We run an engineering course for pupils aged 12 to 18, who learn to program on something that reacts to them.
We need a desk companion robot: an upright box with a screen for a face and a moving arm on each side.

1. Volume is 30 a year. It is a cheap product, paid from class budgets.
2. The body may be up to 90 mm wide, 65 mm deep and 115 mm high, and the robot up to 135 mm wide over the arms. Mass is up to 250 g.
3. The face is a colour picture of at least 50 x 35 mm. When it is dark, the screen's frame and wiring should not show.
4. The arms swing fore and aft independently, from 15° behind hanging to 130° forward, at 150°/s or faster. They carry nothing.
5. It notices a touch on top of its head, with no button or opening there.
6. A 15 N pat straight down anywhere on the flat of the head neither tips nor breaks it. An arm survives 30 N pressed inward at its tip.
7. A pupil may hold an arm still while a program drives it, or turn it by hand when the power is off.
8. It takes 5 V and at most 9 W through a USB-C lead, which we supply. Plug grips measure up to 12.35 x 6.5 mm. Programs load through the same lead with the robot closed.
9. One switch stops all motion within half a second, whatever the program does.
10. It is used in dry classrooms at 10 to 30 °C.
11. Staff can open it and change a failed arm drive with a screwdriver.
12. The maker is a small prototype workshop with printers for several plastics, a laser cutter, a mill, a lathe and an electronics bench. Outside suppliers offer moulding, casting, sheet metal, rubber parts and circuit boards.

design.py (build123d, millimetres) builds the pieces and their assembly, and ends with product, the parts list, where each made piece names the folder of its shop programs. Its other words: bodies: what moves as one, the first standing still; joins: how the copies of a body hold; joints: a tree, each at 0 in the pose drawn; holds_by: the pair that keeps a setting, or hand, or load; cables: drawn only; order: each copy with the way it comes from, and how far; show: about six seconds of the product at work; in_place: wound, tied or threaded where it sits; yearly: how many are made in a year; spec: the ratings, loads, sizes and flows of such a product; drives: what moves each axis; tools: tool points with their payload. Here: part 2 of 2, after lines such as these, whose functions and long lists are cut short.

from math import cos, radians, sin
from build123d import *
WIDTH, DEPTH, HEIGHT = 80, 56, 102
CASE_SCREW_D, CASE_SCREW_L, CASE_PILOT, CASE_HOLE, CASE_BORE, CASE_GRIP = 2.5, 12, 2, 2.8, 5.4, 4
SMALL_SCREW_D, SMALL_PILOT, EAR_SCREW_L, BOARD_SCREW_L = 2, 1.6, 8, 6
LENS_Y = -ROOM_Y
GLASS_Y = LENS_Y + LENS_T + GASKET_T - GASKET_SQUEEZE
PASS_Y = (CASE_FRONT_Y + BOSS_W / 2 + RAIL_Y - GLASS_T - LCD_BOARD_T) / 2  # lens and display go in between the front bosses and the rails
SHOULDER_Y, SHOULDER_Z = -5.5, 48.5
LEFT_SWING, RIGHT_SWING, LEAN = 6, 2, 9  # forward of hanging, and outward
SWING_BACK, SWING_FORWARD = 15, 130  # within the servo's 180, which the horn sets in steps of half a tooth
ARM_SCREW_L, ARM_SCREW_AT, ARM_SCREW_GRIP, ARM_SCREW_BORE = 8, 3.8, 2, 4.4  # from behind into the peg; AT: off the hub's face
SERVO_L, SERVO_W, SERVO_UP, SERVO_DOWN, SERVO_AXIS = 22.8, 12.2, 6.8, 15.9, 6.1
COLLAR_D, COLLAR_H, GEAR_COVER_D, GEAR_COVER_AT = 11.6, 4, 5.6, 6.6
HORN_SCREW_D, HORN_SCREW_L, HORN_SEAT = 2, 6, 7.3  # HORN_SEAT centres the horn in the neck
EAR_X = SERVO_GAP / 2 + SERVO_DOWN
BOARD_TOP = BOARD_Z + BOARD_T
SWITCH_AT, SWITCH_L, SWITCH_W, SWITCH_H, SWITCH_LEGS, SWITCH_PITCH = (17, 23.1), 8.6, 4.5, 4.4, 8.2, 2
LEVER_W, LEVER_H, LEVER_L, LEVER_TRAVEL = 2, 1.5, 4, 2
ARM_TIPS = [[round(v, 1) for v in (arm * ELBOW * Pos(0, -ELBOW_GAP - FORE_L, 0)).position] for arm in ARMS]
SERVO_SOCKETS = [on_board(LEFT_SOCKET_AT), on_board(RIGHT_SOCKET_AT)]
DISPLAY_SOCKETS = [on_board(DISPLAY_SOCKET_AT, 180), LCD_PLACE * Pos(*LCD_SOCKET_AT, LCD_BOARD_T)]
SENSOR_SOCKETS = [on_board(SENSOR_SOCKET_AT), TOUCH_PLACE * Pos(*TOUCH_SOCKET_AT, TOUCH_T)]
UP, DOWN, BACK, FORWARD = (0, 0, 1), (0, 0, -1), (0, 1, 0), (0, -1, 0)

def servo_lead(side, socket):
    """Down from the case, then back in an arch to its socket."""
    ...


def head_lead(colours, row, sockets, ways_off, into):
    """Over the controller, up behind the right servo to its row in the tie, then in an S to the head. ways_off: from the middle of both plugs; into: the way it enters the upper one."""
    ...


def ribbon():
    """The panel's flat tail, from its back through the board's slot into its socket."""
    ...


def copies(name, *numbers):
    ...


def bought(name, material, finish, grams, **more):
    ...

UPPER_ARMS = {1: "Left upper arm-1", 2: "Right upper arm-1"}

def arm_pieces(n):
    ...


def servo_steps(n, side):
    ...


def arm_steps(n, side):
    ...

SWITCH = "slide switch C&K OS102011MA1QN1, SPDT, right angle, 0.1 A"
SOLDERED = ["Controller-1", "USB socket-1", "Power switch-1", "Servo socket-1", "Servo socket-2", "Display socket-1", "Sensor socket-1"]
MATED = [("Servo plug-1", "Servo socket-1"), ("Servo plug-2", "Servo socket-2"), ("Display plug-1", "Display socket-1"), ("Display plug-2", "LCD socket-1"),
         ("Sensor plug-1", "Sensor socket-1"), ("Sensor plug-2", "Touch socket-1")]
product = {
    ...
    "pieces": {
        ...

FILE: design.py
        "USB socket": bought("USB-C socket GCT USB4105, 16 pins, USB 2.0 data, 5 V 3 A", "stainless steel 304", "stainless steel", 0.7),
        "Power switch": bought(SWITCH, "zinc steel", "zinc steel", 0.37),
        "Switch lever": bought(SWITCH, "acetal (POM)", "black plastic", 0.04),
        "Servo socket": bought("JST XH header B3B-XH-A, 3 A", "PA6", "white plastic", 0.3),
        "Servo plug": bought("JST XH plug XHP-3, 3 A", "PA6", "white plastic", 0.2),  # crimped on the servo's shortened lead in place of its own plug
        "Display socket": bought("JST PH header B8B-PH-K, 2 A", "PA6", "white plastic", 0.4),
        "Display plug": bought("JST PH plug PHR-8, 2 A", "PA6", "white plastic", 0.3),
        "Sensor socket": bought("JST PH header B3B-PH-K, 2 A", "PA6", "white plastic", 0.2),
        "Touch socket": bought("JST PH header B3B-PH-SM4-TB, 2 A", "PA6", "white plastic", 0.3),
        "Sensor plug": bought("JST PH plug PHR-3, 2 A", "PA6", "white plastic", 0.1),
        "Case screw": {"bought": f"TAPPING {CASE_SCREW_D}x{CASE_SCREW_L}"},
        "Ear screw": {"bought": f"TAPPING {SMALL_SCREW_D}x{EAR_SCREW_L}"},
        "Board screw": {"bought": f"TAPPING {SMALL_SCREW_D}x{BOARD_SCREW_L}"},
        "Arm screw": {"bought": f"TAPPING {SMALL_SCREW_D}x{ARM_SCREW_L}"},
        "Horn screw, thread lock": {"bought": f"ISO7045 M{HORN_SCREW_D}x{HORN_SCREW_L}"},
        "Cable tie": bought("cable tie 2.5 x 100, nylon, 80 N", "PA6", "white plastic", 0.3, flexible=True),  # PA66
        "Foot": bought("self-adhesive rubber foot 8 x 2.2, 2 kg", "rubber", "black rubber", 0.11),
    },
    "bodies": {"body": ["Base-1"], "left arm": arm_pieces(1), "right arm": arm_pieces(2), "switch lever": ["Switch lever-1"]},
    "joins": [
        ["Lens-1", "Shell-1", "glue"], ["Gasket-1", "Lens-1", "glue"], ["Touch board-1", "Shell-1", "glue"], ["LCD glass-1", "LCD board-1", "glue"],  # double-sided tape of 0.1 and the foam's own adhesive
        ["Touch socket-1", "Touch board-1", "solder"], ["LCD socket-1", "LCD board-1", "solder"], ["Ribbon socket-1", "LCD board-1", "solder"],
        *[[part, "Main board-1", "solder"] for part in SOLDERED],
        *[[plug, socket, "press"] for plug, socket in MATED],  # spring contacts hold them, and they unplug by hand
        *[[foot_copy, "Base-1", "glue"] for foot_copy in copies("Foot", 1, 2, 3, 4)],  # their own adhesive
        *[[f"Elbow peg-{n}", link, "glue"] for n in (1, 2) for link in (UPPER_ARMS[n], f"Forearm-{n}")],  # epoxy
        *[[f"Servo horn-{n}", f"Shoulder hub-{n}", "glue"] for n in (1, 2)],  # bedded in epoxy, which fills the pocket round the horn's arms and leaves no play
        ["Cable tie-1", "Servo carrier-2", "tie"],  # a ratchet strap, which grips the leads too
    ],
    "joints": [
        *[{"name": f"{name} shoulder", "type": "hinge", "on": "body", "moves": f"{name} arm", "at": [side * (EAR_X + SERVO_UP + COLLAR_H), SHOULDER_Y, SHOULDER_Z],
           "axis": [-1, 0, 0], "range": [-SWING_BACK - swing, SWING_FORWARD - swing]} for name, side, swing in (("left", 1, LEFT_SWING), ("right", -1, RIGHT_SWING))],
        {"name": "power", "type": "slide", "on": "body", "moves": "switch lever", "at": [*SWITCH_AT, BOARD_TOP + SWITCH_H / 2], "axis": [-1, 0, 0],
         "range": [0, LEVER_TRAVEL], "holds_by": ["Power switch-1", "Switch lever-1"]},  # on as drawn; the switch has its own detent
    ],
    "drives": [{"joint": f"{name} shoulder", "by": [f"Servo case-{n}", f"Servo output-{n}"], "rated": 0.06, "peak": 0.18, "speed": 180, "brake": False}
               for n, name in ((1, "left"), (2, "right"))],  # peak is the stall torque, rated a third of it; the speed is as commanded
    "tools": [{"on": f"Forearm-{n}", "at": tip, "payload_kg": 0} for n, tip in enumerate(ARM_TIPS, 1)],  # the arms wave, and carry nothing
    # Rails: VBUS 5 V 2 A from the USB-C socket J1, through the 2 A fuse F1, to VIN (1.8 A at peak);
    #        +5V 1.6 A for the servos, from VIN through the MOSFET Q1, which conducts only while the power switch is on and GP22 and the limiter U3's output are high;
    #        VSYS 4.7 V 0.15 A from VIN through D2 to the controller; +3V3 0.09 A from VSYS through the regulator U1.
    # Data: D+ and D- of J1, past the surge diodes U2, to the controller's USB pads: programs and the arms' trim load with the robot closed.
    #       The boot button SW2, held while switching on, starts the loader. On a computer's port the arms move one at a time.
    # Left servo, with its own driver and potentiometer: +5V 0.8 A and pulses from GP17, at J2, on its own three-wire lead; its current is read at GP27.
    # Right servo: the same from GP20, at J3; its current is read at GP26.
    # Blocked arm: the limiter U3, an ATtiny202 on +3V3 with a fixed program, reads both servos' currents too. 0.4 A for 0.5 s in either turns +5V off for 5 s,
    #              whatever the controller does, so a stalled servo takes 0.4 W on average. At rest and in reset of either chip +5V is off too.
    # Display: +3V3 80 mA, SPI and backlight on GP6 to GP11, at J4, eight wires of 28 AWG to the LCD board, and on by the panel's ribbon.
    # Touch sensor: +3V3 1 mA, its output to GP2, at J5, three wires of 28 AWG.
    # Stop: the power switch cuts +5V within 0.2 s whatever the program does, and with it both servos; it shuts down both 3.3 V regulators too.
    # The mains adapter and its USB-C lead are no part of the product.
    "cables": [
        *servo_lead(1, SERVO_SOCKETS[0]), *servo_lead(-1, SERVO_SOCKETS[1]), *ribbon(),
        *head_lead(("orange", "green", "black", "red"), 0, DISPLAY_SOCKETS, 2, FORWARD), *head_lead(("grey", "brown", "blue", "yellow"), 1, DISPLAY_SOCKETS, -2, FORWARD),
        *head_lead(("red", "black", "yellow"), 2, SENSOR_SOCKETS, 0, UP),
    ],
    "order": [
        {"put": ["Base-1"]},
        {"group": "electronics", "steps": [
            {"put": ["Main board-1"]},
            {"put": [part for part in SOLDERED if part != "Power switch-1"], "from": list(UP), "travel": 15},
            {"put": ["Power switch-1", "Switch lever-1"], "from": list(UP), "travel": 15}]},
        {"put": ["@electronics"], "from": list(UP), "travel": 20},
        {"put": copies("Board screw", 1, 2, 3, 4), "from": list(UP), "travel": 25},
        *servo_steps(1, 1), *servo_steps(2, -1),
        {"put": copies("Servo plug", 1, 2), "from": list(UP), "travel": 20},
        {"group": "sensor", "steps": [
            {"put": ["Touch board-1"]},
            {"put": ["Touch socket-1"], "from": list(DOWN), "travel": 10},
            {"put": ["Sensor plug-2"], "from": list(DOWN), "travel": 10}]},
        {"group": "display", "steps": [
            {"put": ["LCD board-1"]},
            {"put": ["LCD socket-1", "Ribbon socket-1"], "from": list(BACK), "travel": 10},
            {"put": ["LCD glass-1"], "from": list(FORWARD), "travel": 10},
            {"put": ["Display plug-2"], "from": list(BACK), "travel": 20}]},
        {"group": "pane", "steps": [{"put": ["Lens-1"]}, {"put": ["Gasket-1"], "from": list(BACK), "travel": 10}]},
        {"group": "head", "steps": [
            {"put": ["Shell-1"]},
            {"put": ["@sensor"], "from": list(DOWN), "travel": 90},
            {"put": ["@pane"], "path": [[0, round(PASS_Y - LENS_Y, 1), 0], [0, 0, -90]]},
            {"put": ["@display"], "path": [[0, round(PASS_Y - GLASS_Y, 1), 0], [0, 0, -90]]},
            {"put": ["Display retainer-1"], "from": list(DOWN), "travel": 90}]},
        # the head lies on its side beside the base while its leads are plugged in and tied; their slack then lies wholly above the seam
        {"put": ["Display plug-1", "Sensor plug-1"], "from": list(UP), "travel": 20},
        {"put": ["Cable tie-1"], "in_place": "tied"},
        {"put": ["@head"], "from": list(UP), "travel": 65},
        {"put": copies("Case screw", 1, 2, 3, 4), "from": list(DOWN), "travel": 30},
        {"put": copies("Foot", 1, 2, 3, 4), "from": list(DOWN), "travel": 10},
        *arm_steps(1, 1), *arm_steps(2, -1),
    ],
    "show": [
        {"light": True, "seconds": 0.5},
        {"move": {"right shoulder": 120}, "seconds": 1},
        {"move": {"right shoulder": 80}, "seconds": 0.4},
        {"move": {"right shoulder": 120}, "seconds": 0.4},
        {"move": {"right shoulder": -15, "left shoulder": 120}, "seconds": 1.2},
        {"move": {"right shoulder": 90, "left shoulder": 90}, "seconds": 0.8},
        {"move": {"right shoulder": 120, "left shoulder": 120}, "seconds": 0.5},
        {"move": {"right shoulder": 0, "left shoulder": 0}, "seconds": 1.2},
    ],
    "spec": {
        "size": [120, DEPTH, HEIGHT],  # over the arms, and without the switch's lever
        "grams": 190,
        "volts": 5, "watts": 9,  # with both servos stalled; about 1 W in use
        "loads": [{"on": "Shell-1", "newtons": 15, "way": list(DOWN), "at": [0, 0, HEIGHT]},  # a pat on the head
                  {"on": "Forearm-1", "newtons": 30, "way": [-1, 0, 0], "at": ARM_TIPS[0]},  # a rough grip across the arms
                  *[{"joint": f"{name} shoulder", "newton_metres": 0.18} for name in ("left", "right")]],  # an arm held against its servo
    },
}
